**Kick-off: robot vacuum and mop with laser scanner**

Our customer supplies floor-care machines to a large appliance group and sits through price talks every year. It needs a robot vacuum and mop that maps rooms with a laser scanner, for homes where nobody wants to clean floors daily. This is a middle-priced product: every piece has to earn its cost, and common bought parts should have a second source. Plan for 120,000 a year. Processes and suppliers are open.

What it must do:

- Pass under furniture with 110 mm of clearance. The body, without bristles, is at most 360 mm across. It weighs at most 4 kg with tank and bin empty.
- Turn round in a dead end only 20 mm wider than itself.
- Drive at 0.25 m/s or more on hard floor and short-pile carpet, and cross 15 mm door sills.
- Sweep along skirting boards, vacuum and wet-mop in one pass. The fan must draw 6,000 Pa.
- Carry 0.26 L of dust and 0.29 L of water, with the water flow adjustable.
- Run 4.5 hours on a charge in quiet mode.
- Feel contact at the front and both sides, stop at stairs, and stop when lifted.

Where it works: indoors, among hair, thread, grit and puddles. The owner must be able to take out the bin, the tank and whatever collects hair under the body without tools. The battery may need a screwdriver.

What it must fit: the customer's present charging dock stays. The robot backs onto two sprung pins, 79 mm apart and 45 mm above the floor, which supply 24 V. The dock's infrared beacon sits on the centre line, 60 mm above the floor.

## Design

## What the floor asks of it

With full tank and bin I plan for 3.3 + 0.29 + 0.1 = 3.7 kg, or 36 N.

- **Sill:** a wheel of 35 mm radius on a 15 mm edge has a lever of √(35² − 20²) = 28.7 mm. With half the weight on each wheel that is 18 N × 28.7 mm = 0.52 N m.
- **Cruising:** I allow 8 N of drag from wet pad and bristles, so 8 × 0.035 / 2 = 0.14 N m per wheel.
- **Energy:** 4.5 h at a quiet draw of 16 W is 72 Wh.

## Fitting everything into a disc

x runs to the robot's left from its centre plane.

| Choice | Taken | Rejected, and why |
|---|---|---|
| Plan | Round, 325 mm, axle 5 mm behind centre; sweeps 335 mm | Square front: corners 100 mm ahead of the axle sweep 382 mm; the dead end allows 345 |
| Water | Flat drawer under a shelf, bin above it | Full-height tank beside the bin: 290 cm³ / 44 mm = 66 cm², the corner that fan and duct need |
| Wheel motor | Ahead of the tyre, on the arm's pivot | On the axle: its tail would reach x = 83.5, but the roller's gear lid reaches 89.7, so the roller would shrink |
| Cells | Four of 21 × 71 mm, 14.4 V 5 Ah | Eight of 18.5 × 65 mm: about 178 cm³ against 137, and twice the welds |

From the floor up come the pad, the tank (6.5 to 22.6 mm), the shelf (top at 28), the bin and the top panel (78.8). The scanner looks out at 84.5 mm under a cap that ends at 97. Battery and main board lie in front.

## Wheels that stay down

Each wheel sits on an arm that swings 30° and drops 25 mm. A tension spring of 0.51 N/mm, stretched 30 mm, acts 28 mm above the pivot: 15 N × 28 / 51.5 = 8 N at the tyre. Two such wheels cannot lift the robot, so it rests on the arms' stops and the roller keeps its height. A switch on each housing reports a dropped wheel.

| Drive | Needed, N m | Motor × ratio × efficiency |
|---|---|---|
| Wheel | 0.14 | 4.8 mN m × 59 × 0.66 = 0.19 |
| Side brush | 0.025 | 1.9 mN m × 25 × 0.73 = 0.035 |
| Roller | 0.050 | 8.6 mN m × 8 × 0.73 = 0.050 |
| Scanner | 0.003 | 1.2 mN m × 6 × 0.9 = 0.006 |

On a sill a wheel needs 0.52 N m to lift and up to 0.14 against drag, so the wheel bridge limits current where the wheel gets 0.7 N m. That is 0.7 / (59 × 0.66) = 18 mN m at the motor, and the motor's order asks for that torque on 12 V. A motor that turns at 6,000 rpm on 12 V gives at most 12 / 628 = 0.019 N m per ampere, so the limit is at least 18 / 19 = 0.95 A; its exact value follows from the torque constant of the motor bought. At 0.7 A the wheel would get at most 0.7 × 19 mN m × 59 × 0.66 = 0.52 N m, with nothing left for drag.

I size the gears for the peak of 0.7 N m, at which the output gear's teeth see 55 N / (5 × 0.8 × 0.32) = 43 MPa, which acetal, yielding near 65, bears; 4.3 mm wide, they would see 50. The third gear's wheel makes room for them: it is 2.8 mm wide, and with a tenth lost in the last mesh its teeth see 23 N / (2.8 × 0.6 × 0.32) = 43 MPa. Its pinion sees at least the same 43 as the output gear. Both are PA6, which yields near 45 MPa when moist, so a stronger nylon has to be chosen before release, and sills have to be tried with moist gears. Each wheel runs in a 7 × 14 × 5 ball bearing and a plain bore. The side brush shares the pinion, three of the gears and the bearing.

## A mouth that floats

A mouth fixed 4.2 mm above the floor would strike any higher sill. The roller's hood therefore hinges 50 mm behind the roller, which can rise 4.9 mm and sink 0.7. The guard's front is a 41° ramp. A silicone bellows joins the moving hood to the bin. A cupped cap at the driven end and a bearing cup at the other keep hair from the roller's bearings, and the guard unlatches by hand.

The side brush reaches 56 mm past the rim for skirting boards. The caster's holder and the drop sensors' housings are sloped, so that a sill lifts the front.

## Air above, water below

Air runs from mouth to bellows, flap, bin, foam, pleated filter, duct and fan, then out through foam and the rear grille. The fan is bought with its own driver. A small diaphragm pump draws from the tank and feeds five drip holes over the pad. Pulsing it sets the flow. The tank slides on rails behind a thumb catch.

## Feeling furniture and stairs

The bumper covers the front half and yields 4 mm back and 3 mm sideways. A leaf spring adds 1.6 N at full travel. Two switches at 40° to either side sense contact, and their own springs do most of the centring. Three infrared sensors watch for stairs.

## Pieces at 120,000 a year

This volume pays for moulds, so shape is nearly free once drafted. I spend slides where a hole, recess or barb crosses the pull.

| Pieces | Material | Process | What it asks |
|---|---|---|---|
| Chassis, shells, bumper, hood, guard, wheel housings | PC-ABS | Injection moulding | Even walls, draft, rounded inside corners |
| Gear cases and covers | PA6-GF30 | Injection moulding | Core forms the gear room |
| Gears | Acetal and PA6 | Injection moulding | Gate scars sunk or clear of walls |
| Bin, tank, roller core and caps | ABS | Injection moulding | Weld ridge on the tank; solvent joint on the roller |
| Button, bumper window, drop windows | PC | Injection moulding | Infrared-passing grade for the windows |
| Tyres, guard lip, brush arms | TPE | Injection moulding | Arms moulded over their tufts |
| Bellows, fan jacket, fill plug | Silicone | Compression moulding | Simple pull |
| Leaf; charging contacts | 301 stainless; brass | Stamping | Bend radii |
| Caster stem, stub axle | C10C steel | Cold heading | Stepped round shapes |
| Films, foams, pad | PET, foam, fabric | Die cutting | Flat outlines |

Bought: motors of common 300, 310, 370 and 385 sizes, catalogue bearings, pins and screws, pack, fan, pump, sensors and laser ranger.

## Leads across moving joints

All leads start at keyed sockets round the main board. The wheel motor's lead meets the arm 8 mm from its pivot axis, so its end moves only about 4 mm over the 30°. The turning scanner gets power by coil and sends data by light. Two silicone hoses join pump and elbows.

## Building and opening it

Wheel arms, brush drive, roller unit, scanner and tank are built aside. The chassis takes the first three from above, then the board, then the top shell, which already holds the scanner, with eight screws from below. The shell's two plugs go in through hatches in the deck. Bumper, roller, guard, battery and side brush follow, then bin, panel and tank. In service, panel, bin, tank and roller come out by hand. The battery cover has two screws and the side brush one.

## Check against the brief

| Target | Verdict |
|---|---|
| 360 mm across, 110 mm high | Met: 325 and 97, or 106 with the bin and tank enlarged as below |
| 4 kg empty | 3.3 kg by budget; to be weighed |
| Dead end 20 mm wider | Met: needs 10 mm |
| 0.25 m/s | 0.31 at 85 rpm, within the motor's rating; carpet to be tested |
| 15 mm sill | Not shown: lifting takes 0.52 N m and drag adds up to 0.14, 0.66 in all, and the current limit allows 0.7, only 6% more on an assumed drag. The crossing is to be tested, as the hood floats less than 15 mm, so the guard must slide over the edge, and the tread must hook on it: plain grip would need a friction of 28.7 / 20 = 1.4. Deeper tread blocks and more float for the hood have to be worked out |
| Sweep, vacuum and mop in one pass | Provided; cleaning along skirting to be tested |
| 6,000 Pa | Met at the fan by its rating on 14.4 V; the order must ask for it at the pack's lowest 12 V too; less at the mouth, to be tested |
| 0.26 L dust | Missed: 0.27 L in all, but about 0.23 ahead of the filter. The bin must be 7 mm taller, 58 cm² × 7 mm = 0.04 L, which lifts deck and scanner |
| 0.29 L water | Missed: 196 cm² × 14.2 mm, less fittings, gives about 0.27. The tank must be 2 mm deeper, which adds nearly 0.04 L and lifts the shelf and all above it but the charging contacts, beacon receiver, wheel housings and roller hood's hinge; the hood's throat must be matched to the higher bin |
| Adjustable water flow | By pulsing the pump; to be tested |
| 4.5 h quiet | Not shown: 72 Wh / 16 W leaves no reserve. At 0.25 m/s, roller, wheels and side brush take 7.9 + 3.0 + 0.6 = 11.5 W at the motor shafts, before motor losses, fan and electronics, so quiet mode needs a slower roller or a larger pack; the draw is to be tested |
| Contact, stairs, lifting | Sensors provided; stopping and side knocks to be tested. No stair sensor looks behind: one must be added, or reversing kept to floor just crossed |
| Dock | Met: contacts span 41 to 49 mm in height and about 19 mm to either side of each pin; beacon receiver at 60 mm; the board's charger takes 24 V |
| Tool-free cleaning | Missed: bin, tank and roller come out by hand, but the side brush needs a screwdriver and the caster stays in. Both must snap in and pull out by hand; whether they hold on sills has to be tested |
| Hair, thread, grit, puddles | Not shown: the wheels' bearings are shielded, not sealed, and the mouth can draw a puddle through to the fan. Protection for both has to be worked out |
| Mapping | Scanner provided; its view past the cap's three posts is to be tested |
| Price, second source | Not costed; fan and ranger are the hard ones to double-source. Quotes and second makers are due before release |

Weak spots still open: one mesh each in the side brush's and the roller's drive pairs like plastics and depends on its grease, so wear has to be tested; the roller motor has no torque margin, so a jam must be caught by its current, and it needs a higher ratio or a stronger motor. The pad cannot lift, so carpets are done with the tank off; the buyer has yet to say whether that will do. The bumper's centring depends on switches bought with 1.5 to 1.8 N springs.

The model that follows doesn't yet have the taller bin, the deeper tank, the brush and caster that pull out or the other changes named above. I hold its release for them all, since most can change a mould.

design.py (build123d, millimetres) builds the pieces and their assembly, and ends with product, the parts list, where each made piece names the folder of its shop programs. Part 1 of 5:

FILE: design.py
"""Robot vacuum and mop with a laser turret. It faces -y; its right side is -x."""

import math
from functools import cache

from build123d import *


# ---------------------------------------------------------------- sizes

DRAFT, RIB_DRAFT, RIB = 1.0, 0.6, 1.8
SHUT_OFF = 4.0  # the lean of edges along which the halves of a mould shut on each other
CORNER_R, THIN_CORNER_R, ROOT_R = 1.2, 0.9, 0.7  # inside corners of thick walls, of thin walls, and the roots of ribs and posts
SIDES = (1, -1)  # left, right
BIG, SMALL = 2.9, 2.2  # thread-forming screws
PILOT = {BIG: 2.3, SMALL: 1.7}
CLEAR = {BIG: 3.3, SMALL: 2.6}
BOSS = {BIG: 5.8, SMALL: 4.6}

# Body
BODY_R, HEIGHT = 162.5, 97.0
REAR_R = 161.0
FRAME_R = 151.0  # the frame behind the bumper
WALL = 3.0
BELLY = 12.0
FLOOR = BELLY + WALL
WAIST = 25.0  # the chassis is widest here
SHELF = WAIST + WALL
CEILING, DECK = 74.2, 76.7
LEDGE = 72.5  # carries the bumper
TOP = 78.8
SEAM_Y, SEAM_GAP, SEAM_SLOPE, SEAM_LEAN = 7.0, 5.5, 0.45, 0.3  # the bumper's ends
SHELL_SCREWS = [(s * x, y) for x, y in ((47.5, -132.5), (81, -65.5), (142.6, -14), (38, 144)) for s in SIDES]
SHELL_SEAT, SHELL_POST = 62.0, 9.2
SHELL_LIP_R, SHELL_LIP_T, SHELL_LIP_H, SHELL_LIP_ENDS = 156.5, 1.6, 12.0, (19.0, 58.0)  # its ends from straight behind
CROSS_RIBS, BULKHEAD_X, BULKHEAD_Z, SHELF_RIB_Z = (-40.0, -54.0), 58.0, 40.0, 38.0
PANEL_R, DISC_R, DISC_RISE = 139.6, 86.0, 0.7
MAGNETS = [(s * x, y) for x, y in ((95, -85), (85, 28)) for s in SIDES]
MAGNET_D, MAGNET_H, MAGNET_Z = 6.0, 3.0, 73.7
BUTTON_Y, BUTTON_L, BUTTON_W, BUTTON_TRAVEL = -93.0, 42.0, 13.0, 0.3
BUTTON_LIFT = 0.5  # free play under the deck, so that no stack of tolerances presses the switch
BUTTON_STEM_D, BUTTON_STEM_H = 3.5, 7.0  # of a 6 x 6 x 7 tactile switch; the button is pressed on it
HATCH_X, HATCH_Y, HATCH_LAP, FILM_T = (30.5, 52.0), (-65.0, -48.5), 2.0, 0.3  # over the two plugs of the top shell's leads
CLIP_X, CLIP_Y, CLIP_GAP, CLIP_Z = -86.0, (-12.0, 48.0, 96.0), 2.3, 62.5  # forks that grip the dock's leads
SCOOP_X, SCOOP_Y, SCOOP_Z = (-14.0, 14.0), (133.5, 156.0), 67.7  # a finger gets under the panel here
REAR_RIBS = (62.0, 70.0, 78.0)  # from straight behind
GRILLE_X, GRILLE_Z, GRILLE_SLOT = (64.0, 92.0), (44.0, 48.5, 53.0, 57.5, 62.0), 2.2
CONTACT_ANGLE, CONTACT_SPAN, CONTACT_Z, CONTACT_W, CONTACT_T = 14.0, 15.0, 45.0, 8.0, 1.0
CONTACT_R, CONTACT_BEND, CONTACT_LEG = REAR_R + 1.6, 1.0, 10.0
FOLD_R, FOLD_ANGLE = 157.15, 60.0  # the legs are folded over behind the wall
DOCK_EYE_Z, DOCK_EYE_D = 60.0, 6.0

# Bumper
BUMPER_Z, BUMPER_LIP_R, BUMPER_TRAVEL = 34.0, 144.2, 4.0
BAND_Z, BAND_T, BAND_END, BAND_LEAN = (41.4, 65.4), 2.0, -3.0, 3.5
STRIP_SCREWS, STRIP_SCREW_R, STRIP_SEAT = (12.5, 43.0, 85.0), 159.0, 32.0
SILL = 18.0  # the step that it climbs
STRIP_LIP_R, STRIP_LIP_Z = 148.2, SILL + 0.8
PEG_R, PEG_ANGLE, PEG_D, PEG_FAN = 146.7, 35.0, 4.0, 50.0  # the pegs can leave their rest up to 50 degrees to either side
SIDE_TRAVEL = BUMPER_TRAVEL * math.sin(math.radians(PEG_FAN))
BUFFER_X, BUFFER_Y, BUFFER_T = 55.0, -4.0, 1.4  # ribs that take knocks from ahead and from the side
LEAF_Y, LEAF_Z, LEAF_W, LEAF_T = -146.5, 35.5, 7.0, 0.3
LEAF_FLAT, LEAF_ARM, LEAF_ANGLE, LEAF_BEND = 9.0, 35.0, 6.0, 2.0
LEAF_SEAT, LEAF_SCREW_Y, LEAF_TAB, LEAF_CORNER = 45.0, -136.5, 8.0, 1.0
BUMP_ANGLE, BUMP_Z, BUMP_TIP_Y, BUMP_STROKE = 40.0, 54.5, -157.8, 5.0  # a switch looks out at each front quarter
BUMP_SCREW_Y, BUMP_SEAT, SENSOR_SEAT = -127.0, 51.0, 42.0
EYE_X, EYE_Y, EYE_Z = 19.5, -134.0, 55.0  # obstacle sensor
WALL_EYE = (-140.0, -36.0)
SENSOR_SCREWS = [*((s * EYE_X, EYE_Y) for s in SIDES), WALL_EYE]
CLIFF_R, CLIFF_ANGLES, CLIFF_L, CLIFF_W, CLIFF_Z = 144.3, (0.0, 62.0, -62.0), 26.0, 9.0, 18.5
POD_WALL, POD_TOE, POD_HEELS = 1.7, SILL + 2, (BELLY - 0.2, 15.0, 15.0)  # each pod's foot is a ramp; the front one leads a sill to the caster
STRIP_INSIDE = [(STRIP_LIP_R, STRIP_LIP_Z + 2.2), (159.6, 25.2, CORNER_R), (159.9, BUMPER_Z)]
BUMP_BODY_Y = (-150.0, -132.0)

# Wheels
AXLE_Y, TYRE_R, TYRE_X, TYRE_W = 5.0, 35.0, 105.0, 17.0
RIM_R, TREAD_DEPTH, TREAD_BLOCKS = 30.5, 2.0, 28
TYRE_STRETCH = 0.25  # the tread grows on the rim by as much as the load flattens it
LUG_COUNT, LUG_W, LUG_H = 7, 4.0, 1.0  # on each half of the rim; they key the tyre both round and across
PIVOT_Y, PIVOT_Z = -46.5, 38.0
ARM_X, ARM_DROP = 117.0, 30.0
ARM_IN, ARM_OUT = -2.7, 11.7  # outer faces of a gearbox, from its gears' foot
GEAR_ROOM = (-0.2, 9.2)
WELL_X, WELL_Y, WELL_STEP = (95.2, 129.8), (-42.0, 42.0), (120.0, 23.0)
WELL_NOTCH = (113.6, -50.0)  # lets the arm drop; the apron ahead of the tyre is left open for the same reason
HOUSING_X, HOUSING_Y, HOUSING_T, HOUSING_TOP = (92.5, 132.5), (-65.0, 47.5), 2.2, 56.2
HOUSING_EARS = [(100.0, -69.5), (137.0, -4.5), (122.0, 52.0)]
SLEEVE_R, JOURNAL_R, TRUNNION_R, PIVOT_PLAY, END_PLAY = 15.0, 13.8, 4.0, 0.15, 0.35
ARM_SCREWS = [(17.5, 8.5), (37.5, -17.0), (-9.5, 3.0)]  # from the pivot
ARM_STOP_Z = 52.5
HORN_L, HORN_W, HORN_Z = 29.0, 5.0, (5.6, 9.2)
SPRING_D, SPRING_WIRE, SPRING_COILS, SPRING_FREE, ANCHOR_Y = 7.0, 0.9, 56, 55.0, 38.0
SPRING_X = ARM_X + sum(HORN_Z) / 2
SPRING_Z = 66.0
SWITCH_SIZE, SWITCH_PITCH, SWITCH_HOLES, SWITCH_HOLE_Z = (12.8, 5.8, 6.5), 5.08, 6.5, 5.0  # long-stroke detector switch
PLUNGER_X, PLUNGER_W, PLUNGER_OUT, SWITCH_TRAVEL, SWITCH_PRESS = 2.0, 2.9, 3.0, 2.5, 1.8  # it trips within the first 1
SWITCH_X, SWITCH_Z = SPRING_X - PLUNGER_X, HOUSING_TOP + SWITCH_SIZE[1] / 2
HORN_TURN = ARM_DROP / 2  # the horn swings evenly about the upright

# Gears as (module, teeth, shift); teeth and pins run in PAO grease
PINION = (0.5, 14, 0.3)
GEAR_1 = ((0.5, 28, -0.3), (0.5, 12, 0.3))
GEAR_2 = ((0.5, 38, -0.3), (0.6, 12, 0.3))
GEAR_3 = ((0.6, 42, -0.3), (0.8, 12, 0.3))
GEAR_OUT = (0.8, 32, -0.3)
ROLLER_WHEEL, ROLLER_PINION = (0.6, 28, -0.3), (0.6, 14, 0.3)
GEAR_L, GEAR_FACE, GEAR_PIN, GEAR_BORE, BACKLASH = 9.0, 3.5, 2.0, 2.2, 0.14
THRUST_D, THRUST_H = 4.2, 0.4  # a boss round its pin keeps a wheel's gate scar off the wall
GATE_SINK, GATE_RING = 0.5, 1.8  # depth of the dish or flat that takes a gate's scar, and the dish's width
WHEEL_FOOT, FIRST_GATE_R, ROLLER_GATE_R = 0.5, 3.8, 3.2
OUTPUT_FACE, THIRD_FACE = 5.0, 2.8  # the third gear's wheel leaves room for the output's teeth, which bear the most
PIN_SEAT, PIN_GUIDE = GEAR_PIN - 0.02, GEAR_PIN + 0.12  # pressed into the case, guided in the cover
PIN_L, ROLLER_PIN_Z = 12.0, 0.7
OUTPUT_BEARING = (7.0, 14.0, 5.0)  # 687
BEARING_Z, BEARING_LIP, HEX_AF, HEX_L = -7.2, 1.2, 6.0, 6.0
SHAFT_FLAT, FLAT_L = 0.3, 4.3  # the D-cut of the motors' shafts
MOTOR_D, MOTOR_HOLES = 24.4, 17.0  # motors of the 300, 310 and 370 sizes
OUTPUT_END, OUTPUT_STUB = BEARING_Z - HEX_L, 2.7
TERMINAL_INSET, TERMINAL_L = 3.0, 2.0
ENCODER_MAGNET = (2.04, 12.4, 2.5)  # ferrite bears no press fit: it slides on the motor's tail and is bonded
WHEEL_MOTOR_L, BRUSH_MOTOR_L, SCANNER_MOTOR_L, ROLLER_MOTOR_L = 30.8, 18.4, 12.3, 37.8

# Caster
CASTER_Y, CASTER_WELL_R, CASTER_ROOF = -116.0, 22.5, 29.0
CASTER_TRAIL, CASTER_R, CASTER_W = 7.0, 10.5, 20.0
CASTER_CONE = ((11.0, 4.5), (CASTER_WELL_R - 1, BELLY + 1))  # it rises past the belly, so that a sill meets a slope
AXLE_NOTCH = (4.0, 8.0)  # width and top of the notch under each end of the axle
CASTER_TOP, STEM_D, STEM_FOOT, STEM_TOP = 28.0, 4.0, 23.4, 40.0
STEM_HEAD, STEM_END = (6.8, 1.3), STEM_TOP + 2.75
STEM_GROOVE_D, STEM_GROOVE = 3.2, (STEM_TOP + 0.25, STEM_TOP + 0.95)  # for a DIN 6799 3.2 clip

# Side brush
BRUSH_AT, BRUSH_ANGLE, BRUSH_R = (-97.0, -89.0), 193.0, 87.0
BRUSH_HUB_R, BRUSH_HUB_Z = 13.5, (12.5, 21.0)
ARM_W, ARM_T, ARM_LINE = 5.0, 3.2, ((6.0, 15.0), (14.0, 15.0), (27.0, 10.6), (42.0, 3.8))
ARM_BEND, TUFT_T = 23.6, 1.4
ARM_ROOT, ARM_ROOT_W = (ARM_LINE[0][0], ARM_LINE[0][0] + 3.2, 19.6), 7.4  # from, to and top of the T-head that anchors an arm
DISH_AT, DISH_R, DISH_TOP_R = (-91.5, -83.5), 29.5, 15.0
BRUSH_GEARS_Z = SHELF - ARM_IN
BRUSH_EARS = [(-15.5, 19.0), (41.0, -31.0), (30.5, 14.0)]  # from the brush; the first stands off, so that its screw ends above the dish
BRUSH_EAR_L, EAR_CORE_D, EAR_CORE_IN = (8.0, 3.0, 3.0), 3.6, 6.0  # the long ear is cored out

# Main roller
ROLLER_Y, ROLLER_R, ROLLER_X, CORE_R, CORE_T = 4.0, 19.0, (-67.0, 76.0), 10.0, 3.9
ROW_COUNT, ROW_SPREAD, ROW_TURN, CAP_R, CAP_T = 4, 5.4, 32.0, 11.0, 3.0
ROW_TUFTS, TUFT_PITCH, TUFT_D, TUFT_DEPTH, TUFT_LEAD = 25, 5.3, 2.5, 3.5, 0.3
DRIVE_BEARING, DRIVE_LIP, DRIVE_CUP = (10.0, 15.0, 4.0), 0.8, 2.8  # 6700; the drive cap is cupped over its boss to keep hair out
HOOD_R, HOOD_T, HOOD_X0, HOOD_Z = 20.5, 2.0, -85.0, 14.1
FLOAT_Y, FLOAT_Z, FLOAT_X, FLOAT_R, FLOAT_ANGLE = 54.0, 32.5, (-60.0, 45.0), 2.4, 5.5
FLOAT_STOP_X, FLOAT_STOP_Y, FLOAT_STOP_Z = 30.0, -25.2, 19.0
FLOAT_DROP = 0.8  # the hood can sink past the floor, so its weight presses the bristles on
THROAT_X, THROAT_Z, THROAT_END = (-25.0, 20.0), (33.5, 47.0), 52.0
CASE_SCREW_R, CASE_SCREW_ANGLES = 24.0, (35.0, 138.5)
ROLLER_CHAIN, ROLLER_FACE, ROLLER_STEP = (107.0, 119.0, 131.0), 2.6, 2.9
ROLLER_MOTOR_D, ROLLER_MOTOR_HOLES = 27.7, 16.0  # 385 size
IDLE_X, IDLE_R = (-77.0, -68.0), 5.0
IDLE_BEARING, IDLE_NOSE = (3.0, 7.0, 3.0), 2.0  # 683
STUB_L, STUB_HEAD, STUB_KNURL = 11.0, (4.4, 0.8), 6.0
STUB_SEAT_D, STUB_END_D, STUB_STEP = IDLE_BEARING[0] - 0.01, 2.6, 0.5  # the knurl stays under the bearing's bore
GUARD_X, GUARD_Y, GUARD_LOW = (-87.0, 91.0), (-20.0, 41.0), 4.2
MOUTH_Y, LATCH_X, LATCH_Y, LATCH_R = -10.3, (-70.0, 76.0), -25.0, 10.0
LATCH_Z, HOOK_Z = 20.5, 17.6
BAR_Y, BAR_LOW, GUARD_PLAY, GUARD_STOPS = (41.8, 44.2), 15.4, 0.2, (-46.0, -33.0, 34.0, 60.0)  # the guard's tongues lie on these bars
GUARD_SEAM_X = 82.0  # a groove marks the mouth's frame off from the gear case's cover
GUARD_SWING = 12.0  # it is hooked in at this angle and swung shut
LIP_SCREWS, LIP_Y, LIP_Z = (-62.0, -17.0, 28.0, 72.0), 27.5, 7.8
CASE_T, CASE_ROOM, CASE_LID, SOCKET = 2.0, 8.8, 1.8, 5.2
CASE_TOP, CASE_END_R = CASE_T + CASE_ROOM, 11.0
HOOD_FRONT, HOOD_REAR = (ROLLER_Y + s * (HOOD_R + HOOD_T + 0.5) for s in (-1, 1))
CHEEK_FOOT, CHEEK_T = 43.7, 2.3
CHEEK = [(22, HOOD_Z - 2), (CHEEK_FOOT, HOOD_Z - 2), (CHEEK_FOOT, BAR_LOW),
         (CHEEK_FOOT + (FLOAT_Z - BAR_LOW) * math.tan(math.radians(SHUT_OFF)), FLOAT_Z, 1),
         (FLOAT_Y + 3.6, FLOAT_Z), (FLOAT_Y + 3.4, FLOAT_Z + 5, 2), (12, FLOAT_Z + 5)]
CHEEK_X, EAR_Z, EAR_Y = 5.6, (LATCH_Z - 4, LATCH_Z), (-29.6, -27.1)
LATCH_TOP, LATCH_W, LATCH_T, BARB = 28.0, 9.0, 1.5, 0.75
LATCH_FACE = EAR_Y[1] + 0.2
DRIVE_CAP_T, PEG_L = DRIVE_CUP + 1.8, 4.3
CORE_X = (ROLLER_X[0] + CAP_T, ROLLER_X[1] - DRIVE_CAP_T - 0.3)
CORE_L, PLUG_L, PLUG_BORE = CORE_X[1] - CORE_X[0], 9.0, 8.8
LIP_T = 1.0
LIP_SEAT = LIP_Z - LIP_T - 1.1

# Battery, label, board, speaker
COVER_X, COVER_Y, COVER_SCREWS = (-60.0, -3.0), (-110.0, -22.5), [(-8.0, -88.0), (-8.0, -40.0)]
COVER_T, COVER_SEAT, COVER_BOSS = 2.0, BELLY + 2.5, (8.6, BELLY + 4)
TONGUE_Y, TONGUE_L, TONGUE_T, TONGUE_ROOM = (-68.0, -56.0), 2.6, 1.6, 3.4  # holds the edge that has no screws
PACK_X, PACK_Y, PACK_TOP = (-58.9, -14.3), (-98.1, -24.0), 58.5  # the bay at its mouth
PACK_SIZE, PACK_Z = (43.4, 72.8, 43.4), BELLY + 2.8  # 2 x 2 cells of 21.2 x 70.6 with tabs, insulators and sleeve
NOSE_AT, NOSE_L, NOSE_W, NOSE_ROOF = (-41.0, -103.5), 15.0, 5.0, 38.0  # the pack's connector
LABEL_X, LABEL_Y, LABEL_T = (0.0, 59.0), (-90.0, -27.0), 0.3
BOARD_X, BOARD_Y, BOARD_Z, BOARD_T, BOARD_R = 58.0, (-126.0, -58.0), 65.0, 1.6, 3.0
BOARD_SCREWS = [(s * x, y) for x, y in ((14.0, -106.0), (43.0, -76.0)) for s in SIDES]
SPEAKER_R, SPEAKER_ANGLE, SPEAKER_Z, SPEAKER_D = 151.0, 31.0, 54.0, 28.0  # behind the right grille
PH, XH = (2.0, 3.9, 7.6, 4.8), (2.5, 4.9, 11.5, 6.1)  # JST side-entry sockets: pitch, width beyond the pins, depth, height
PLUG_OUT = 2.0
SOCKETS = {  # series, ways, the way it faces, place along that edge
    "battery": (XH, 5, -90, -18.0), "obstacle": (PH, 4, -90, 0.0), "front drop": (PH, 3, -90, 20.0),
    "left bumper": (PH, 3, -90, 30.5), "right bumper": (PH, 3, -90, -30.5), "bin and tank": (PH, 4, -90, -40.5),
    "roller": (PH, 2, 0, -63.0), "left wheel": (PH, 7, 0, -76.0), "fan": (XH, 4, 0, -92.0),
    "left drop": (PH, 3, 0, -104.0), "speaker": (PH, 2, 0, -113.0),
    "pump": (PH, 2, 180, -63.0), "right wheel": (PH, 7, 180, -76.0), "wall": (PH, 3, 180, -89.5),
    "right drop": (PH, 3, 180, -99.0), "side brush": (PH, 2, 180, -113.0),
    "scanner": (PH, 8, 90, 40.0), "dock": (PH, 5, 90, -39.0)}
SOCKET_KINDS = {"2-way": (PH, 2), "3-way": (PH, 3), "4-way": (PH, 4), "5-way": (PH, 5), "7-way": (PH, 7), "8-way": (PH, 8),
                "Fan": (XH, 4), "Battery": (XH, 5)}

# Scanner
TURRET_Y, TURRET_R, TURRET_RIM, POST_W = -18.0, 36.5, 90.0, 4.6
RING_R = (37.2, 39.0)
FLANGE_R, FLANGE_Z, DECK_HOLE_R, DECK_LEDGE_T = 42.0, 75.2, 34.0, 1.8  # the cap stands on a ledge of the deck
CAP_SCREW_R, CAP_SCREW_ANGLES, CAP_BOSS_Z, CAP_SEAT = 43.5, (55.0, -55.0, -125.0), 70.4, 68.6
BASE_Z, BASE_SCREW_R, BASE_SCREW_ANGLES = 63.2, 46.0, (90.0, -27.0, -153.0)
SCANNER_BEARING, SCANNER_BEARING_Z = (25.0, 37.0, 7.0), 66.0  # 6805
TABLE_Z, TABLE_R, HEAD_R, HEAD_TOP, BEAM_Z = 75.0, 29.0, 31.0, 93.5, 84.5
HEAD_SCREW_R, HEAD_SCREW_ANGLES, HEAD_SEAT = 24.5, (90.0, -30.0, -150.0), 89.5
BELT_Z, BELT_D, PULLEY_R, PULLEY_W, SCANNER_MOTOR_AT = 67.6, 1.5, 4.2, 3.6, (-41.0, 26.0)
INDEX_AT, INDEX_RIBS = (24.5, 0), 15
RANGER_SCREWS = [(s * 23.5, 8.0) for s in SIDES]
LENSES = ((-12.0, 6.0), (11.0, 9.0))  # x and diameter of the laser's and the camera's window

# Bin and fan
BIN = [(-78.0, 62.0), (46.0, 62.0), (46.0, 126.0), (-44.0, 126.0), (-78.0, 107.0)]
BIN_Z, BIN_T, BIN_LID_T = (SHELF, 74.2), 2.0, 2.0
LOOP_X, LOOP_W, LOOP_LEG, LOOP_T, LOOP_GAP = -28.0, 15.0, 3.0, 1.2, 0.1  # a loop of the lid snaps over a lug on the front and the rear wall
LUG_Z, LUG_OUT, LOOP_Z, LOOP_BEND = 63.5, 1.8, 59.8, 7.0
BIN_MAGNET_AT, BIN_SENSOR_AT, HALL_SIZE = (-42.0, 65.6), (-42.0, 54.5), (10.0, 6.0, 4.0)  # a Hall switch senses through its broad face
BAY_SHIFT = (0.35, -0.35)  # the bay backs the bin against the port seal and the bellows
TAPE_T, TAPE_GAP, PLUG_DEPTH = 2.0, 1.4, 4.0  # foam seals, squeezed by 30%
DUCT_FOOT, DUCT_T = SHELF + TAPE_GAP, 1.8
FILTER_X, PLEATS, PAPER_T = (25.0, 28.0, 42.0), 24, 0.4  # 200 cm2 of paper
PORT_Y, PORT_Z = (73.0, 115.0), (35.5, 61.0)
FAN_AT, FAN_R, FAN_Z, FAN_INLET_R = (90.0, 82.0), 31.0, (43.0, 62.0), 13.0
FAN_SCREW_R, FAN_SCREW_ANGLES, DUCT_X, DUCT_TOP = 35.5, (-30.0, 92.0, -125.0), (47.3, 57.5), 41.0
OUTLET_X, OUTLET_END, SILENCER_T, SEAL_T = (-29.0, -7.0), 39.0, 6.0, 3.0  # the outlet from the fan's axis
FILTER_Y, FILTER_Z = (BIN[0][1] + BIN_T + 0.15, BIN[2][1] - BIN_T - 0.15), (BIN_Z[0] + BIN_T, BIN_Z[1] - PLUG_DEPTH - 0.15)

# Tank and mop
BAY_X, BAY_Y = 139.3, 47.5
TANK_R, TANK_X, TANK_Y, TANK_Z, TANK_T = 160.4, 135.0, 48.2, (6.5, 22.6), 2.4
TANK_FLOOR = TANK_Z[0] + 1.9
RAIL_Y, RAIL_Z, RAIL_LEAD = (51.0, 77.0), (20.0, TANK_Z[1]), 5.5
DIRECTOR_W, DIRECTOR_H, DIRECTOR_IN, SHEAR = 0.6, 0.4, 0.4, 0.2  # what the ultrasonic weld melts
TANK_MAGNET_AT = (-121.0, 73.0)
ELBOW_X, ELBOW_Y, ELBOW_Z, PORT_WALL_Y = (-105.0, -95.0), 54.5, 13.5, 62.0
PUMP_Y, PUMP_Z, PUMP_SCREWS = 72.0, 47.0, [(-113.0, 84.0), (-87.0, 84.0)]
DRIP_X, DRIP_Y = (-80.0, -40.0, 0.0, 40.0, 80.0), 52.5
CATCH_Y, CATCH_W, CATCH_ROOT, CATCH_BEND = 143.0, 16.0, 111.0, 4.2
CATCH_GRIP, CATCH_RAMP, THUMB_Y, THUMB_Z, THUMB_LIP = 1.8, 6.5, 146.3, (10.3, 12.1), 1.6
PORT_ROOM, SLUICE_W, SLUICE_GAP = 8.0, 4.0, 1.2  # the pump draws under a blade of the lid, from the tank's floor
BAFFLES = [(22.0, (70.0, 140.0)), (56.0, (70.0, 124.0)), (82.0, (80.0, 122.0))]  # x and reach
FILL_AT, FILL_R, FILL_TAB = (100.0, 95.0), 8.0, 12.0
PLATE_SCREWS = [(-110.0, 90.0), (70.0, 80.0), (-45.0, 135.0), (45.0, 135.0)]
PATCHES, PATCH_SIZE = [(-70.0, 104.0), (70.0, 104.0)], (56.0, 25.0)
STRIP_SIZE, STRIP_Y = (262.0, 10.0), 52.2  # hook-and-loop tape that holds the leading edge
PAD_R, PAD_X, PAD_Y, PAD_T, BINDING_W = 157.0, 138.5, 44.0, 2.6, 3.0  # drawn pressed flat; its free pile stands 0.5 higher
PORT_D = 6.0
LID_TOP = WAIST - 0.3
PLATE_Z, PATCH_T = PAD_T + 0.4, 0.7
BARB_D, SPIGOT_L, HOSE_BEND, HOSE_FOOT = 3.6, 8.5, 9.0, SHELF + 4.1
PUMP_X = sum(ELBOW_X) / 2


# ---------------------------------------------------------------- sketches and features

def polar(r, angle, centre=(0, 0)):
    return centre[0] + r * math.cos(math.radians(angle)), centre[1] + r * math.sin(math.radians(angle))


def bearing_to(a, b):
    return math.degrees(math.atan2(b[1] - a[1], b[0] - a[0]))


def tan(angle):
    return math.tan(math.radians(angle))


def figure(*corners, r=0):
    """A closed outline through corners (x, y) or (x, y, radius); r rounds those that name no radius."""
    with BuildSketch() as sketch:
        with BuildLine():
            Polyline(*[c[:2] for c in corners], close=True)
        make_face()
        for c in corners:
            if radius := c[2] if len(c) > 2 else r:
                fillet(sketch.vertices().sort_by_distance(c[:2])[0], radius)
    return sketch.face()


def oblong(xs, ys, r=0):
    return figure((xs[0], ys[0]), (xs[1], ys[0]), (xs[1], ys[1]), (xs[0], ys[1]), r=r)


def centred(length, width, at=(0, 0), r=0, turn=0):
    return Pos(*at) * Rot(0, 0, turn) * oblong(span(0, length), span(0, width), r)


def span(middle, width):
    return middle - width / 2, middle + width / 2


def grown(pair, by):
    return pair[0] - by, pair[1] + by


def disc(r, at=(0, 0)):
    return Pos(*at) * Face(Wire.make_circle(r))


def d_section(d, tight=0.0):
    """A motor's shaft at its flat, or the hole that is pressed on it."""
    return (disc((d - tight) / 2) & oblong((-d, d / 2 - SHAFT_FLAT), (-d, d))).face()


def hexagon(across_flats):
    return figure(*[polar(across_flats / math.sqrt(3), 60 * k) for k in range(6)])


def hull(*circles, grow=0):
    """The outline of a band laid round circles ((x, y), r)."""
    circles, used = [(c, r + grow) for c, r in circles], []
    for angle in range(360):
        x, y = polar(1, angle)
        outer = max(circles, key=lambda c: c[0][0] * x + c[0][1] * y + c[1])
        used += [outer] * (outer not in used[-1:])
    used = used[:-1] if used[0] == used[-1] else used
    leave = [bearing_to(a, b) - math.degrees(math.acos((ra - rb) / math.dist(a, b))) for (a, ra), (b, rb) in zip(used, used[1:] + used[:1])]
    edges = []
    for k, (centre, r) in enumerate(used):
        start, sweep, (after, r_after) = leave[k - 1], (leave[k] - leave[k - 1]) % 360, used[(k + 1) % len(used)]
        edges.append(Edge.make_three_point_arc(*[polar(r, start + f * sweep, centre) for f in (0, 0.5, 1)]))
        edges.append(Edge.make_line(polar(r, leave[k], centre), polar(r_after, leave[k], after)))
    return Face(Wire(edges))


def inset(face, by):
    return Face(face.outer_wire().offset_2d(-by, kind=Kind.INTERSECTION))


def drafted(sketch, start, end, draft=DRAFT, on=Plane.XY):
    """The sketch extruded from start to end above the plane, narrowing by the draft on the way."""
    body = Solid.extrude(Pos(0, 0, start) * sketch.face(), (0, 0, end - start))
    if draft:
        sides = [f for f in body.faces() if abs(f.normal_at().Z) < 0.01]
        body = body.draft(sides, Plane((0, 0, start), z_dir=(0, 0, end - start)), draft)
    return on.location * body


def revolved(*profile, at=(0, 0), on=Plane.XY):
    """A profile of (r, z) or (r, z, radius) turned about the plane's normal; its seam lies to the rear."""
    return on.location * Pos(*at) * Solid.revolve(Plane.YZ * figure(*profile), 360, Axis.Z)


def lofted(*levels):
    return Solid.make_loft([(Pos(0, 0, z) * sketch.face()).outer_wire() for sketch, z in levels], ruled=True)


def common(a, b):
    return (a & b).solid()


def pad(*args, **words):
    add(drafted(*args, **words))


def pocket(*args, **words):
    add(drafted(*args, **words), mode=Mode.SUBTRACT)


def cut(*bodies):
    add(list(bodies), mode=Mode.SUBTRACT)


def bores(places, d, start, end, draft=0, on=Plane.XY):
    return [drafted(disc(d / 2, at), start, end, draft, on) for at in places]


def holes(*args, **words):
    cut(*bores(*args, **words))


def posts(places, d, foot, top, on=Plane.XY):
    """Round posts, d across at the top and wider toward the foot."""
    add(bores(places, d, top, foot, -RIB_DRAFT, on))


def pilots(places, screw, mouth, end):
    """Drafted holes for thread-forming screws."""
    holes(places, PILOT[screw] + 0.05, mouth, end, RIB_DRAFT)


def bosses(places, screw, foot, top, depth=None):
    """Posts with a pilot hole, cored toward the foot."""
    posts(places, BOSS[screw], foot, top)
    pilots(places, screw, top, top + math.copysign(depth or min(abs(top - foot) - 0.8, 5.5 * PILOT[screw]), foot - top))


def web(profile, x, thickness, wide_z, narrow_z, draft=RIB_DRAFT):
    """A drafted plate across x, with a (y, z) profile."""
    return common(drafted(profile, x - thickness, x + thickness, 0, Plane.YZ), drafted(centred(thickness, 400, (x, 0)), wide_z, narrow_z, draft))


def inside_corners(body, x=(-999, 999), y=(-999, 999), z=(-999, 999)):
    """The sharp, hollow edges of a body that lie within those bounds."""
    faces, corners = {}, []
    for face in body.faces():
        for edge in face.edges():
            faces.setdefault(edge, []).append(face)
    for edge, pair in faces.items():
        if len(pair) == 2 and all(low <= v <= high for t in (0, 0.5, 1) for v, (low, high) in zip(edge @ t, (x, y, z))):
            a, b = (face.normal_at(edge @ 0.5) for face in pair)
            if a.get_angle(b) > 30 and a.cross(b).dot(edge % 0.5) < 0:
                corners.append(edge)
    return corners


def blend(part, radius, where=lambda edge: True, **bounds):
    """Rounds the inside corners of what is built so far."""
    fillet(list(filter(where, inside_corners(part.part, **bounds))), radius)


def on_posts(places):
    """Picks the edges round the posts at those places."""
    return lambda edge: any(all(math.dist(tuple(edge @ t)[:2], at) < SHELL_POST / 2 + ROOT_R for t in (0, 0.5, 1)) for at in places)


def rooted(bodies, floor):
    """Walls and posts with rounded roots, on a skin of the floor that they stand on."""
    with BuildPart() as part:
        add(bodies)
        pad(disc(REAR_R - 1), floor - 1.4, floor, 0)
        blend(part, ROOT_R, z=level(floor))
    return part.part


def domed(body, radius, way=1):
    """A core whose upper (1) or lower (-1) end is rounded."""
    return body.fillet(radius, max(body.faces(), key=lambda face: way * face.center().Z).edges())


def level(z):
    return span(z, 0.02)


def mirrored(part, about):
    with BuildPart() as other:
        add(part)
        mirror(about=about, mode=Mode.REPLACE)
    return other.part


ALONG_Y = Plane.XZ  # sketches in (x, z); heights on it are -y


def ahead(angle):
    """Turns a feature drawn at the front round the body; positive is to the left."""
    return Rot(0, 0, angle)


def behind_seam(y, lean=SEAM_LEAN, low=8.0, high=85.0):
    """All that lies behind the seam at the bumper's ends."""
    plan = figure((-200, y + 40 * SEAM_SLOPE), (-130, y - 30 * SEAM_SLOPE), (130, y - 30 * SEAM_SLOPE), (200, y + 40 * SEAM_SLOPE),
                  (200, 200), (-200, 200))
    return Solid.extrude(Pos(0, (low - WAIST) * lean, low) * plan, (0, (high - low) * lean, high - low))


def segment(r, half_width, front, corner):
    """The plan of the rear parts: a circle cut straight in front and at both sides."""
    with BuildSketch() as sketch:
        Circle(r)
        add(oblong((-half_width, half_width), (front, 2 * r), corner), mode=Mode.INTERSECT)
    return sketch.face()


# ---------------------------------------------------------------- gear trains

def teeth(module, count, shift):
    """An involute spur gear at 20 degrees, with a tooth on +x."""
    pitch, angle = module * count / 2, math.radians(20)
    base, tip, root = pitch * math.cos(angle), pitch + module * (1 + shift), pitch - module * (1.25 - shift)
    involute = lambda r: math.tan(math.acos(base / r)) - math.acos(base / r)
    half = (math.pi / 2 + 2 * shift * math.tan(angle) - BACKLASH / 2) / count + involute(pitch)
    start = max(base, root)
    flank = [(r, math.degrees(half - involute(r))) for r in (start + (tip - start) * f for f in (0, 0.2, 0.55, 1))]
    edges = []
    for k in range(count):
        middle = 360 * k / count
        rising, falling = ([polar(r, middle + s * a) for r, a in flank] for s in (-1, 1))
        feet = [polar(root, middle - flank[0][1]), polar(root, middle + flank[0][1]), polar(root, middle + 360 / count - flank[0][1])]
        edges += [Edge.make_spline(rising), Edge.make_line(rising[-1], falling[-1]), Edge.make_spline(falling[::-1]), Edge.make_line(*feet[1:])]
        if root < base:
            edges += [Edge.make_line(feet[0], rising[0]), Edge.make_line(falling[0], feet[1])]
    return Face(Wire(edges))


def centres(pinion, wheel):
    return pinion[0] * (pinion[1] + wheel[1]) / 2


def phases(places, stages, output=0.0):
    """The angle at which each shaft of a train stands in mesh, from the motor to the output."""
    angles = [output]
    for a, b, (pinion, wheel) in zip(places[::-1], places[-2::-1], stages[::-1]):
        line = bearing_to(a, b)
        angles.insert(0, line + 180 + 180 / pinion[1] - (angles[0] - line) * wheel[1] / pinion[1])
    return angles


def knee(a, ra, b, rb):
    """The point ra from a and rb from b, left of the line from a to b."""
    d = math.dist(a, b)
    return polar(ra, bearing_to(a, b) + math.degrees(math.acos((ra * ra + d * d - rb * rb) / (2 * ra * d))), a)


WHEEL_STAGES = [(PINION, GEAR_1[0]), (GEAR_1[1], GEAR_2[0]), (GEAR_2[1], GEAR_3[0]), (GEAR_3[1], GEAR_OUT)]
AXLE = (AXLE_Y - PIVOT_Y, TYRE_R - PIVOT_Z)
SHAFT_1 = polar(centres(*WHEEL_STAGES[0]), -20)
SHAFT_2 = polar(centres(*WHEEL_STAGES[1]), -30, SHAFT_1)
SHAFT_3 = knee(SHAFT_2, centres(*WHEEL_STAGES[2]), AXLE, centres(*WHEEL_STAGES[3]))
WHEEL_SHAFTS = [(0, 0), SHAFT_1, SHAFT_2, SHAFT_3, AXLE]
WHEEL_MOTOR_SCREWS = [polar(MOTOR_HOLES / 2, a) for a in (70, 250)]

BRUSH_STAGES = [(PINION, GEAR_2[0]), *WHEEL_STAGES[2:]]
BRUSH_3 = polar(centres(*BRUSH_STAGES[2]), 3)
BRUSH_2 = polar(centres(*BRUSH_STAGES[1]), -83, BRUSH_3)
BRUSH_MOTOR = polar(centres(*BRUSH_STAGES[0]), -58, BRUSH_2)
BRUSH_SHAFTS = [BRUSH_MOTOR, BRUSH_2, BRUSH_3, (0, 0)]
BRUSH_MOTOR_SCREWS = [polar(MOTOR_HOLES / 2, a, BRUSH_MOTOR) for a in (32, 212)]

ROLLER_STAGES = [(ROLLER_PINION, ROLLER_WHEEL)] * 3
ROLLER_SHAFTS = [(0, 0)]
for link in ROLLER_CHAIN:
    ROLLER_SHAFTS.insert(0, polar(centres(*ROLLER_STAGES[0]), link, ROLLER_SHAFTS[0]))
ROLLER_MOTOR_SCREWS = [polar(ROLLER_MOTOR_HOLES / 2, ROLLER_CHAIN[-1] + a, ROLLER_SHAFTS[0]) for a in (90, -90)]
ROLLER_AXIS = (ROLLER_Y, ROLLER_R)

TURRET = (0, TURRET_Y)
CAP_SCREWS = [polar(CAP_SCREW_R, a) for a in CAP_SCREW_ANGLES]
BASE_SCREWS = [polar(BASE_SCREW_R, a) for a in BASE_SCREW_ANGLES]
HEAD_SCREWS = [polar(HEAD_SCREW_R, a) for a in HEAD_SCREW_ANGLES]
FAN_SCREWS = [polar(FAN_SCREW_R, a) for a in FAN_SCREW_ANGLES]
BUMP_SCREWS = [polar(-BUMP_SCREW_Y, s * BUMP_ANGLE - 90) for s in SIDES]  # on a post of the chassis, and on the side brush's gear lid
PEGS = [polar(PEG_R, s * PEG_ANGLE - 90) for s in SIDES]
STRIP_HOLES = [polar(STRIP_SCREW_R, s * a - 90) for a in STRIP_SCREWS for s in SIDES]


def shifted(places, by):
    return [(x + by[0], y + by[1]) for x, y in places]


def sided(side, pair):
    return tuple(sorted(side * v for v in pair))


# ---------------------------------------------------------------- chassis and shells

def cover_plan(grow=0):
    with BuildSketch() as sketch:
        add(oblong(grown(COVER_X, grow), grown(COVER_Y, grow), 1.5 + grow))
        add(disc(CASTER_WELL_R + 2 - grow, (0, CASTER_Y)), mode=Mode.SUBTRACT)
    return sketch.face()


def battery_bay_plan():
    return oblong(PACK_X, PACK_Y, 1.5)


def nose_plan(grow=0):
    return oblong(span(NOSE_AT[0], NOSE_L + 5 + 2 * grow), (NOSE_AT[1] - 4 - grow, PACK_Y[0] + 4 - 2 * grow), 1.5 + grow)


def cliff_place(angle):
    return ahead(angle) * Pos(0, -CLIFF_R)


def hood_opening():
    with BuildSketch() as sketch:
        add(oblong(grown(GUARD_X, 0.6), (GUARD_Y[0] - 1, BAY_Y - WALL - 0.5)))
        for x in LATCH_X:
            add(disc(LATCH_R, (x, LATCH_Y)))
    return sketch.face()


def tank_bay():
    return domed(drafted(oblong((-BAY_X, BAY_X), (BAY_Y, 190), CORNER_R), WAIST, BELLY - 1, -DRAFT), THIN_CORNER_R)


def tank_side():
    """The tank's bay with the wall round it."""
    return drafted(oblong(span(0, 2 * (BAY_X + WALL)), (BAY_Y - WALL + 0.6, 195)), SHELF + 1, BELLY, -DRAFT)


def side_brush_dish(t=0):
    return lofted((disc(DISH_R + 1.3 * t, DISH_AT), BELLY + t / 2), (disc(DISH_TOP_R + t, BRUSH_AT), WAIST + t))


def pod_plan():
    return centred(CLIFF_L + 2 * POD_WALL, CLIFF_W + 2 * POD_WALL, r=4)


def pod(heel):
    """The housing of a drop sensor; its foot falls from the toe to the heel."""
    half = CLIFF_W / 2 + POD_WALL
    ramp = figure((-half, POD_TOE), (half, heel), (half + 1, heel), (half + 1, SHELF), (-half - 1, SHELF), (-half - 1, POD_TOE))
    return common(drafted(pod_plan(), WAIST + 1, heel - 1), drafted(ramp, -CLIFF_L, CLIFF_L, 0, Plane.YZ))


def chassis_floor():
    """A dish in front, wings behind the bumper's ends, and a shelf over the tank."""
    rear = SEAM_Y + SEAM_GAP
    with BuildPart() as part:
        add(revolved((0, BELLY), (131, BELLY, 14), (143.8, 18), (144, WAIST, CORNER_R), (FRAME_R, WAIST), (FRAME_R - 0.05, SHELF), (0, SHELF)))
        wings = revolved((0, BELLY), (147, BELLY, 20), (REAR_R - 0.15, 17.5, 3), (REAR_R, WAIST), (REAR_R - 0.05, SHELF), (0, SHELF))
        add(common(common(wings, behind_seam(rear, -0.02)), behind_seam(rear, 0.02)))
        add([cliff_place(angle) * pod(heel) for angle, heel in zip(CLIFF_ANGLES, POD_HEELS)])
        cut(tank_bay())
        room = revolved((0, FLOOR), (130.2, FLOOR), (140.9, 20, 2), (141.1, SHELF + 0.5), (0, SHELF + 0.5))
        wing_room = revolved((0, FLOOR), (146.4, FLOOR), (REAR_R - 3.3, 19.6, 2), (REAR_R - 3.1, SHELF + 0.5), (0, SHELF + 0.5))
        cut(room - tank_side(), common(wing_room, behind_seam(rear + WALL, -0.02)) - tank_side())
        wing = behind_seam(rear + WALL / 2, 0)
        blend(part, CORNER_R, lambda edge: wing.is_inside(edge @ 0.5), y=(0, BAY_Y - 2), z=(FLOOR - 0.01, SHELF))
    return part.part


def housing_ear(k, r, side=1):
    """The plan of an ear, from its screw to the housing's wall."""
    x, y = HOUSING_EARS[k]
    root = [min(max(v, low - 1), high + 1) for v, (low, high) in ((x, HOUSING_X), (y, HOUSING_Y))]
    return hull(((side * x, y), r), ((side * root[0], root[1]), r))


def wheel_kerb(side):
    """The wall under a wheel housing, with its two front ears."""
    (x0, x1), (y0, y1), t, rear = HOUSING_X, HOUSING_Y, HOUSING_T, BAY_Y - WALL + 0.4
    plan = [(114, y0), (x0, y0), (x0, y1), (x1, y1), (x1, -53), (x1 - t, -53), (x1 - t, rear), (x0 + t, rear), (x0 + t, y0 + t), (114, y0 + t)]
    plans = [figure(*[(side * x, y) for x, y in plan]), *(housing_ear(k, BOSS[BIG] / 2, side) for k in (0, 1))]
    return [drafted(plan, PIVOT_Z, BELLY + 1, -RIB_DRAFT) for plan in plans]


def floor_walls():
    """Caster well, battery bay, kerbs and the ribs between them."""
    foot = BELLY + 1
    with BuildPart() as part:
        pad(disc(CASTER_WELL_R + 2.3, (0, CASTER_Y)), foot, CASTER_ROOF + 2.2)
        add([drafted(inset(battery_bay_plan(), -2), foot, PACK_TOP + 2, RIB_DRAFT), drafted(nose_plan(2.2), foot, NOSE_ROOF + 2.4, RIB_DRAFT)])
        add([wall for s in SIDES for wall in wheel_kerb(s)])
        add(common(tank_side(), drafted(oblong(span(0, 2 * TANK_X), span(BAY_Y, 3 * WALL)), foot, SHELF, 0)))
        add([drafted(oblong(sided(s, (x, HOUSING_X[0] + 1)), span(y, RIB)), foot, FLOOR + 7) for y in CROSS_RIBS
             for s, x in ((1, BULKHEAD_X), (-1, 1 - PACK_X[0]))])
        bulkheads = [oblong((PACK_X[1] + 1, BULKHEAD_X), span(y, RIB)) for y in (*CROSS_RIBS, BOARD_SCREWS[2][1])]
        bulkheads += [oblong(span(x, RIB), (end, -28))
                      for x, end in ((BOARD_SCREWS[0][0], -99), (BOARD_SCREWS[2][0], -120), (BULKHEAD_X, BOARD_SCREWS[2][1] - 3))]
        add([drafted(wall, BULKHEAD_Z, foot, -RIB_DRAFT) for wall in bulkheads])
        posts(BOARD_SCREWS, BOSS[BIG], foot, BOARD_Z)
        posts([(0, CASTER_Y)], 8.6, foot, STEM_TOP)
        blend(part, THIN_CORNER_R)
    return part.part

def floor_fittings():
    """Walls, posts and ribs that stand on the dish, trimmed to the middle of its wall."""
    foot, walls = BELLY + 1, floor_walls()
    ears = [(s * x, y) for x, y in HOUSING_EARS[:2] for s in SIDES]
    with BuildPart() as part:
        add(rooted([walls], FLOOR))
        seat = drafted(oblong(grown(COVER_X, 1.8), (COVER_Y[0] - 2, COVER_Y[1] + 1.4), 2), foot, FLOOR + 3)  # over the battery cover
        add(common(rooted([walls], FLOOR + 1.2), seat))
        sill = drafted(oblong((COVER_X[1], LATCH_X[1] - LATCH_R - 3), (FLOAT_STOP_Y, FLOAT_STOP_Y + RIB)), foot,
                       FLOAT_STOP_Z - (FLOAT_Y - FLOAT_STOP_Y) * tan(FLOAT_DROP))  # the roller's hood sinks onto it
        add(rooted([sill, *bores(SHELL_SCREWS[2:3], SHELL_POST, SHELL_SEAT, foot, -RIB_DRAFT), *bores(BUMP_SCREWS[:1], BOSS[BIG], BUMP_SEAT, foot, -RIB_DRAFT)], FLOOR))
        bosses(SENSOR_SCREWS, BIG, foot, SENSOR_SEAT, 13)
        posts(SHELL_SCREWS[:2] + SHELL_SCREWS[3:6], SHELL_POST, foot, SHELL_SEAT)
        add([side_brush_dish(WALL), *(cliff_place(angle) * drafted(pod_plan(), foot, SHELF, RIB_DRAFT) for angle in CLIFF_ANGLES)])
        bosses(shifted(BRUSH_EARS, BRUSH_AT), BIG, foot, SHELF, 8.5)
        bosses([(0, LEAF_SCREW_Y)], BIG, foot, LEAF_SEAT, 12)
        posts(COVER_SCREWS, COVER_BOSS[0] + 3.6, foot, COVER_BOSS[1] + 1.8)
        posts(COVER_SCREWS, 6.4, foot, COVER_BOSS[1] + 11)
        pilots(ears, BIG, PIVOT_Z, PIVOT_Z - 11)
        pilots(BUMP_SCREWS[:1], BIG, BUMP_SEAT, BUMP_SEAT - 13)
        pilots(BOARD_SCREWS[:3], SMALL, BOARD_Z, BOARD_Z - 9)
        pilots(BOARD_SCREWS[3:], SMALL, BOARD_Z, BOARD_Z - 5.5)
        for s in SIDES:  # saddles of the arm
            for r, wall in ((JOURNAL_R, (HOUSING_X[0], HOUSING_X[0] + HOUSING_T)), (TRUNNION_R, (HOUSING_X[1] - HOUSING_T, HOUSING_X[1]))):
                holes([(PIVOT_Y, PIVOT_Z)], 2 * (r + PIVOT_PLAY), *sided(s, grown(wall, 1)), on=Plane.YZ)
        trim = revolved((0, foot + 0.5), (130.6, foot + 0.5), (142.4, 19), (142.5, WAIST + 1.5), (FRAME_R, WAIST + 1.5), (FRAME_R, TOP), (0, TOP))
        add(trim + drafted(oblong(span(0, 2 * BAY_X), (SEAM_Y + 2, 2 * BAY_Y)), foot + 0.5, TOP, 0), mode=Mode.INTERSECT)
        cut(tank_bay())
    return part.part


def speaker_frame():
    """Looks out through the grille along +y; heights in it are from the ground."""
    return ahead(SPEAKER_ANGLE) * Pos(0, SPEAKER_R)


def speaker_stand():
    """A forked wall that the speaker's rim is bonded to, and a rib that it stands on."""
    r, foot, top = SPEAKER_D / 2 - 1.4, SHELF - 0.3, SPEAKER_Z + 7
    fork = figure((-r, SPEAKER_Z - r, r - 0.3), (r, SPEAKER_Z - r, r - 0.3), (r + 0.4, top + 1), (-r - 0.4, top + 1))
    wall = drafted(oblong(span(0, SPEAKER_D + 6), (-RIB, 0)), top, foot, -RIB_DRAFT) - drafted(fork, -3, 4, 0, ALONG_Y)
    return speaker_frame() * (wall + drafted(oblong(span(0, RIB), (-1, 2.4)), SPEAKER_Z - SPEAKER_D / 2 - 0.1, foot, -RIB_DRAFT))


def lip_plan(side):
    with BuildSketch() as sketch:
        SlotArc(Edge.make_three_point_arc(*[polar(SHELL_LIP_R, 90 - side * a) for a in (SHELL_LIP_ENDS[0], 45, SHELL_LIP_ENDS[1])]), SHELL_LIP_T)
    return sketch.face()


def shelf_fittings():
    foot = SHELF - 0.3
    ears = [(s * HOUSING_EARS[2][0], HOUSING_EARS[2][1]) for s in SIDES]
    screws = shifted(FAN_SCREWS, FAN_AT) + PUMP_SCREWS
    with BuildPart() as part:
        ribs = [oblong((-58, 70), span(BIN[2][1] + 8, RIB)),
                *(oblong(span(s * x, RIB), (BIN[2][1] + 8, end)) for x, end in ((14, 154), (SHELL_SCREWS[6][0], 141)) for s in SIDES),
                *(oblong(span(x, RIB), (PORT_WALL_Y - 1, end)) for (x, _), end in zip(PUMP_SCREWS, (102.5, 112))),
                *(oblong((end, PUMP_SCREWS[1][0]), span(y, RIB)) for y, end in ((PORT_WALL_Y + 2, -131), (PUMP_SCREWS[0][1], -127), (100, PUMP_SCREWS[0][0])))]
        add([drafted(rib, SHELF_RIB_Z, foot, -RIB_DRAFT) for rib in ribs])
        posts(SHELL_SCREWS[6:], SHELL_POST, foot, SHELL_SEAT)
        posts(screws, BOSS[BIG], foot, DUCT_TOP - 2)
        add(speaker_stand())
        blend(part, THIN_CORNER_R, z=(0, SHELF_RIB_Z + 0.01))
        posts([(x, ELBOW_Y) for x in ELBOW_X], 7.6, foot, SHELF + 4)
        posts(ears, BOSS[BIG], foot, PIVOT_Z)
        # Saddles for the hood's trunnions, and the lip that locates the top shell
        add([drafted(centred(RIB, 9, (x + s * 2.9, FLOAT_Y)), FLOAT_Z + 2, foot, -RIB_DRAFT) for x in FLOAT_X for s in SIDES])
        add([drafted(lip_plan(s), SHELF + SHELL_LIP_H, foot, -2) for s in SIDES])
        add(common(rooted([part.part], SHELF), drafted(oblong(span(0, 2 * BAY_X), (BAY_Y, 2 * REAR_R)), WAIST, TOP, 0)), mode=Mode.REPLACE)
        pilots(ears, BIG, PIVOT_Z, SHELF + 0.3)
        pilots(screws, BIG, DUCT_TOP - 2, SHELF + 0.3)
        r = FLOAT_R + 0.2
        slot = figure((FLOAT_Y - r, FLOAT_Z - FLOAT_R, 2.5), (FLOAT_Y + r, FLOAT_Z - FLOAT_R, 2.5), (FLOAT_Y + r + 0.1, FLOAT_Z + 3),
                      (FLOAT_Y - r - 0.1, FLOAT_Z + 3))
        cut(*[drafted(slot, x - 5, x + 5, 0, Plane.YZ) for x in FLOAT_X])
    return part.part


def wheel_well(side):
    (x0, x1), (y0, y1), (xs, ys), (xn, yn) = WELL_X, WELL_Y, WELL_STEP, WELL_NOTCH
    return figure(*[(side * x, y) for x, y in ((x0, y0), (xn, y0), (xn, yn), (x1, yn), (x1, ys), (xs, ys), (xs, y1), (x0, y1))], r=1.5)


def make_chassis():
    with BuildPart() as part:
        add([chassis_floor(), floor_fittings(), shelf_fittings()])

        # Wells and recesses of the underside
        cut(side_brush_dish(), domed(drafted(disc(CASTER_WELL_R, (0, CASTER_Y)), BELLY - 0.5, CASTER_ROOF), CORNER_R),
            drafted(hood_opening(), BELLY, FLOOR + 2.5),
            drafted(oblong(grown(LABEL_X, 0.3), grown(LABEL_Y, 0.3), 3.3), BELLY, BELLY + LABEL_T + 0.1),
            *[drafted(wheel_well(s), BELLY, 20.5) for s in SIDES])
        ledge = BELLY + COVER_T
        cut(drafted(cover_plan(0.25), BELLY, ledge), domed(drafted(battery_bay_plan(), BELLY - 0.5, PACK_TOP, RIB_DRAFT), THIN_CORNER_R),
            domed(drafted(nose_plan(), ledge, NOSE_ROOF, RIB_DRAFT), 0.5), *bores(COVER_SCREWS, COVER_BOSS[0] + 0.6, ledge, COVER_BOSS[1], DRAFT))
        # The slot for the cover's tongue; its two cores shut on one leaning face
        edge, roof, lean = COVER_X[0] - 0.3, ledge + TONGUE_ROOM, tan(SHUT_OFF)
        slot = oblong((COVER_X[0] - TONGUE_L - 1, edge + COVER_T * lean), grown(TONGUE_Y, 0.8))
        cut(drafted(oblong((edge, PACK_X[0] + 1), grown(TONGUE_Y, 0.6)), BELLY, roof, SHUT_OFF), drafted(slot, ledge, roof, -SHUT_OFF),
            drafted(inset(slot, -TONGUE_ROOM * lean), roof, PACK_TOP + 3, -RIB_DRAFT))
        posts([(0, CASTER_Y)], 7.6, CASTER_ROOF + 0.5, CASTER_TOP)
        cut(*[cliff_place(a) * drafted(centred(CLIFF_L - by, CLIFF_W - by, r=2.5 - by / 2), CLIFF_Z + 1.5, end, -RIB_DRAFT) for a in CLIFF_ANGLES
              for by, end in ((0, SHELF + 8), (2, BELLY))])
        cut(*bores(SHELL_SCREWS, 6.0, SHELL_SEAT - WALL, BELLY - 1, -RIB_DRAFT), *bores(SHELL_SCREWS, CLEAR[BIG], SHELL_SEAT - WALL, SHELL_SEAT),
            *bores(COVER_SCREWS, PILOT[BIG] + 0.05, COVER_BOSS[1], COVER_BOSS[1] + 9.5, RIB_DRAFT))

        # Seats, cores, reliefs for the arms and the window for the tank's catch
        cut(*bores([BRUSH_AT], OUTPUT_BEARING[1] + 4.6, WAIST - 1, SHELF + 1), *bores([BRUSH_AT], OUTPUT_BEARING[1] + 6.2, SHELF, SHELF - 1, 45),
            *bores([(0, CASTER_Y)], STEM_D + 0.2, CASTER_TOP, STEM_TOP, -RIB_DRAFT), *bores([(x, ELBOW_Y) for x in ELBOW_X], 3.92, WAIST, SHELF + 4),
            *bores(BOARD_SCREWS[:2], 3.2, CASTER_ROOF, BOARD_Z - 14, RIB_DRAFT), *bores(BOARD_SCREWS[2:3], 3.8, BELLY, BOARD_Z - 14, RIB_DRAFT),
            drafted(centred(NOSE_L + 0.1, NOSE_W + 0.1, NOSE_AT), NOSE_ROOF, NOSE_ROOF + 2.4, 0),
            drafted(oblong(span(0, CATCH_W + 1), (CATCH_Y - CATCH_RAMP - 0.5, CATCH_Y + 0.2)), WAIST, SHELF),
            *[drafted(disc(SLEEVE_R + 1.6, (PIVOT_Y, PIVOT_Z)), s * WELL_STEP[0], s * (ARM_X + ARM_OUT + 0.7), 0, Plane.YZ) for s in SIDES])

        # A finger finds the catch under this bevel
        cut(web(figure((REAR_R - 6, WAIST - 0.1), (REAR_R + 1, WAIST - 0.1), (REAR_R + 1, WAIST + 2)), 0, CATCH_W + 5, WAIST - 1, SHELF, 20))

        # Slotted sleeves that aim the elbows at the tank and take its push
        for x in ELBOW_X:
            sleeve = drafted(disc(4, (x, ELBOW_Y)), BELLY, WAIST, -RIB_DRAFT) - drafted(disc(2.66, (x, ELBOW_Y)), WAIST, BELLY, -RIB_DRAFT)
            add(sleeve - drafted(oblong(span(x, BARB_D + 0.1), (ELBOW_Y, ELBOW_Y + 6)), ELBOW_Z + 2.1, BELLY, -DRAFT))

        # Rails for the tank with a lead-in, each under a window
        (front, rear), (low, high) = RAIL_Y, RAIL_Z
        rail = figure((front, low), (rear, low), (rear - 0.1, low + 0.5), (rear - RAIL_LEAD, high), (front + 0.1, high))
        window = drafted(oblong((-BODY_R, BODY_R), grown(RAIL_Y, 0.3)), low + 0.3, SHELF + 1, -SHUT_OFF)
        cut(*[common(window, drafted(oblong(sided(s, (TANK_X, BAY_X + 0.3)), grown(RAIL_Y, 2)), low, SHELF + 2, -DRAFT)) for s in SIDES])
        add([web(rail, s * (TANK_X + BAY_X + 1.6) / 2, BAY_X - TANK_X + 0.4, low, high + 1, DRAFT) for s in SIDES])

        # Roots of the posts on the dish's slopes and on its flange, and of the sleeves
        blend(part, ROOT_R, on_posts([*SHELL_SCREWS[3:6], (0, LEAF_SCREW_Y), *shifted(BRUSH_EARS, BRUSH_AT), *((x, ELBOW_Y) for x in ELBOW_X)]))
        blend(part, ROOT_R, on_posts(SHELL_SCREWS[:2]), z=level(SHELF))
    return part.part


def bin_plan(grow=0):
    return inset(figure(*BIN, r=5), -grow) if grow else figure(*BIN, r=5)


def button_plan(grow=0):
    with BuildSketch() as sketch:
        SlotOverall(BUTTON_L + 2 * grow, BUTTON_W + 2 * grow)
    return sketch.face()


def skirt_notches():
    """Windows in the front skirt for the leaf, switches and sensors."""
    return [drafted(oblong((-47.5, 47.5), (-160, -137)), SHELF - 1, 64, SHUT_OFF), drafted(oblong((-160, -137), span(WALL_EYE[1], 29)), SHELF - 1, 64, SHUT_OFF),
            *(ahead(s * BUMP_ANGLE) * drafted(oblong(span(0, 14), (-160, -142)), SHELF - 1, BUMP_Z + 5, SHUT_OFF) for s in SIDES)]


def peg_window(at):
    """A fan whose point centres the bumper at rest."""
    return hull((at, PEG_D / 2), *((polar(BUMPER_TRAVEL, 90 + angle, at), PEG_D / 2 + 0.5) for angle in (-PEG_FAN, 0, PEG_FAN)))


def hatch_plan(side, grow=0):
    return oblong(grown(sided(side, HATCH_X), grow), grown(HATCH_Y, grow), 3 + 1.5 * grow)


def cap_ear(angle, grow=0):
    return hull((polar(CAP_SCREW_R, angle), 3.2), (polar(FLANGE_R - 1, angle), 3.4), grow=grow)


def bin_walls():
    """y of the bin's front and rear wall, and the way that each looks."""
    return (BIN[0][1], -1), (BIN[2][1], 1)


def beyond(y, way, near, far):
    return tuple(sorted((y + way * near, y + way * far)))


def bay_notches():
    """Openings of the bin's bay for the bellows and the fan's duct."""
    return [drafted(oblong(grown(THROAT_X, 8.5), (BIN[0][1] - 6, BIN[0][1] + 3)), SHELF - 1, THROAT_Z[1] + 8, SHUT_OFF),
            drafted(oblong((BIN[1][0] - 4, BIN[1][0] + 8), grown(PORT_Y, 9)), SHELF - 1, PORT_Z[1] + 6.5, SHUT_OFF)]


def footed(r):
    """The chamfered inner edge of a wall that stands on the chassis, clear of the roots of its lip and posts"""
    return (r, SHELF + ROOT_R), (r + 0.5, SHELF)
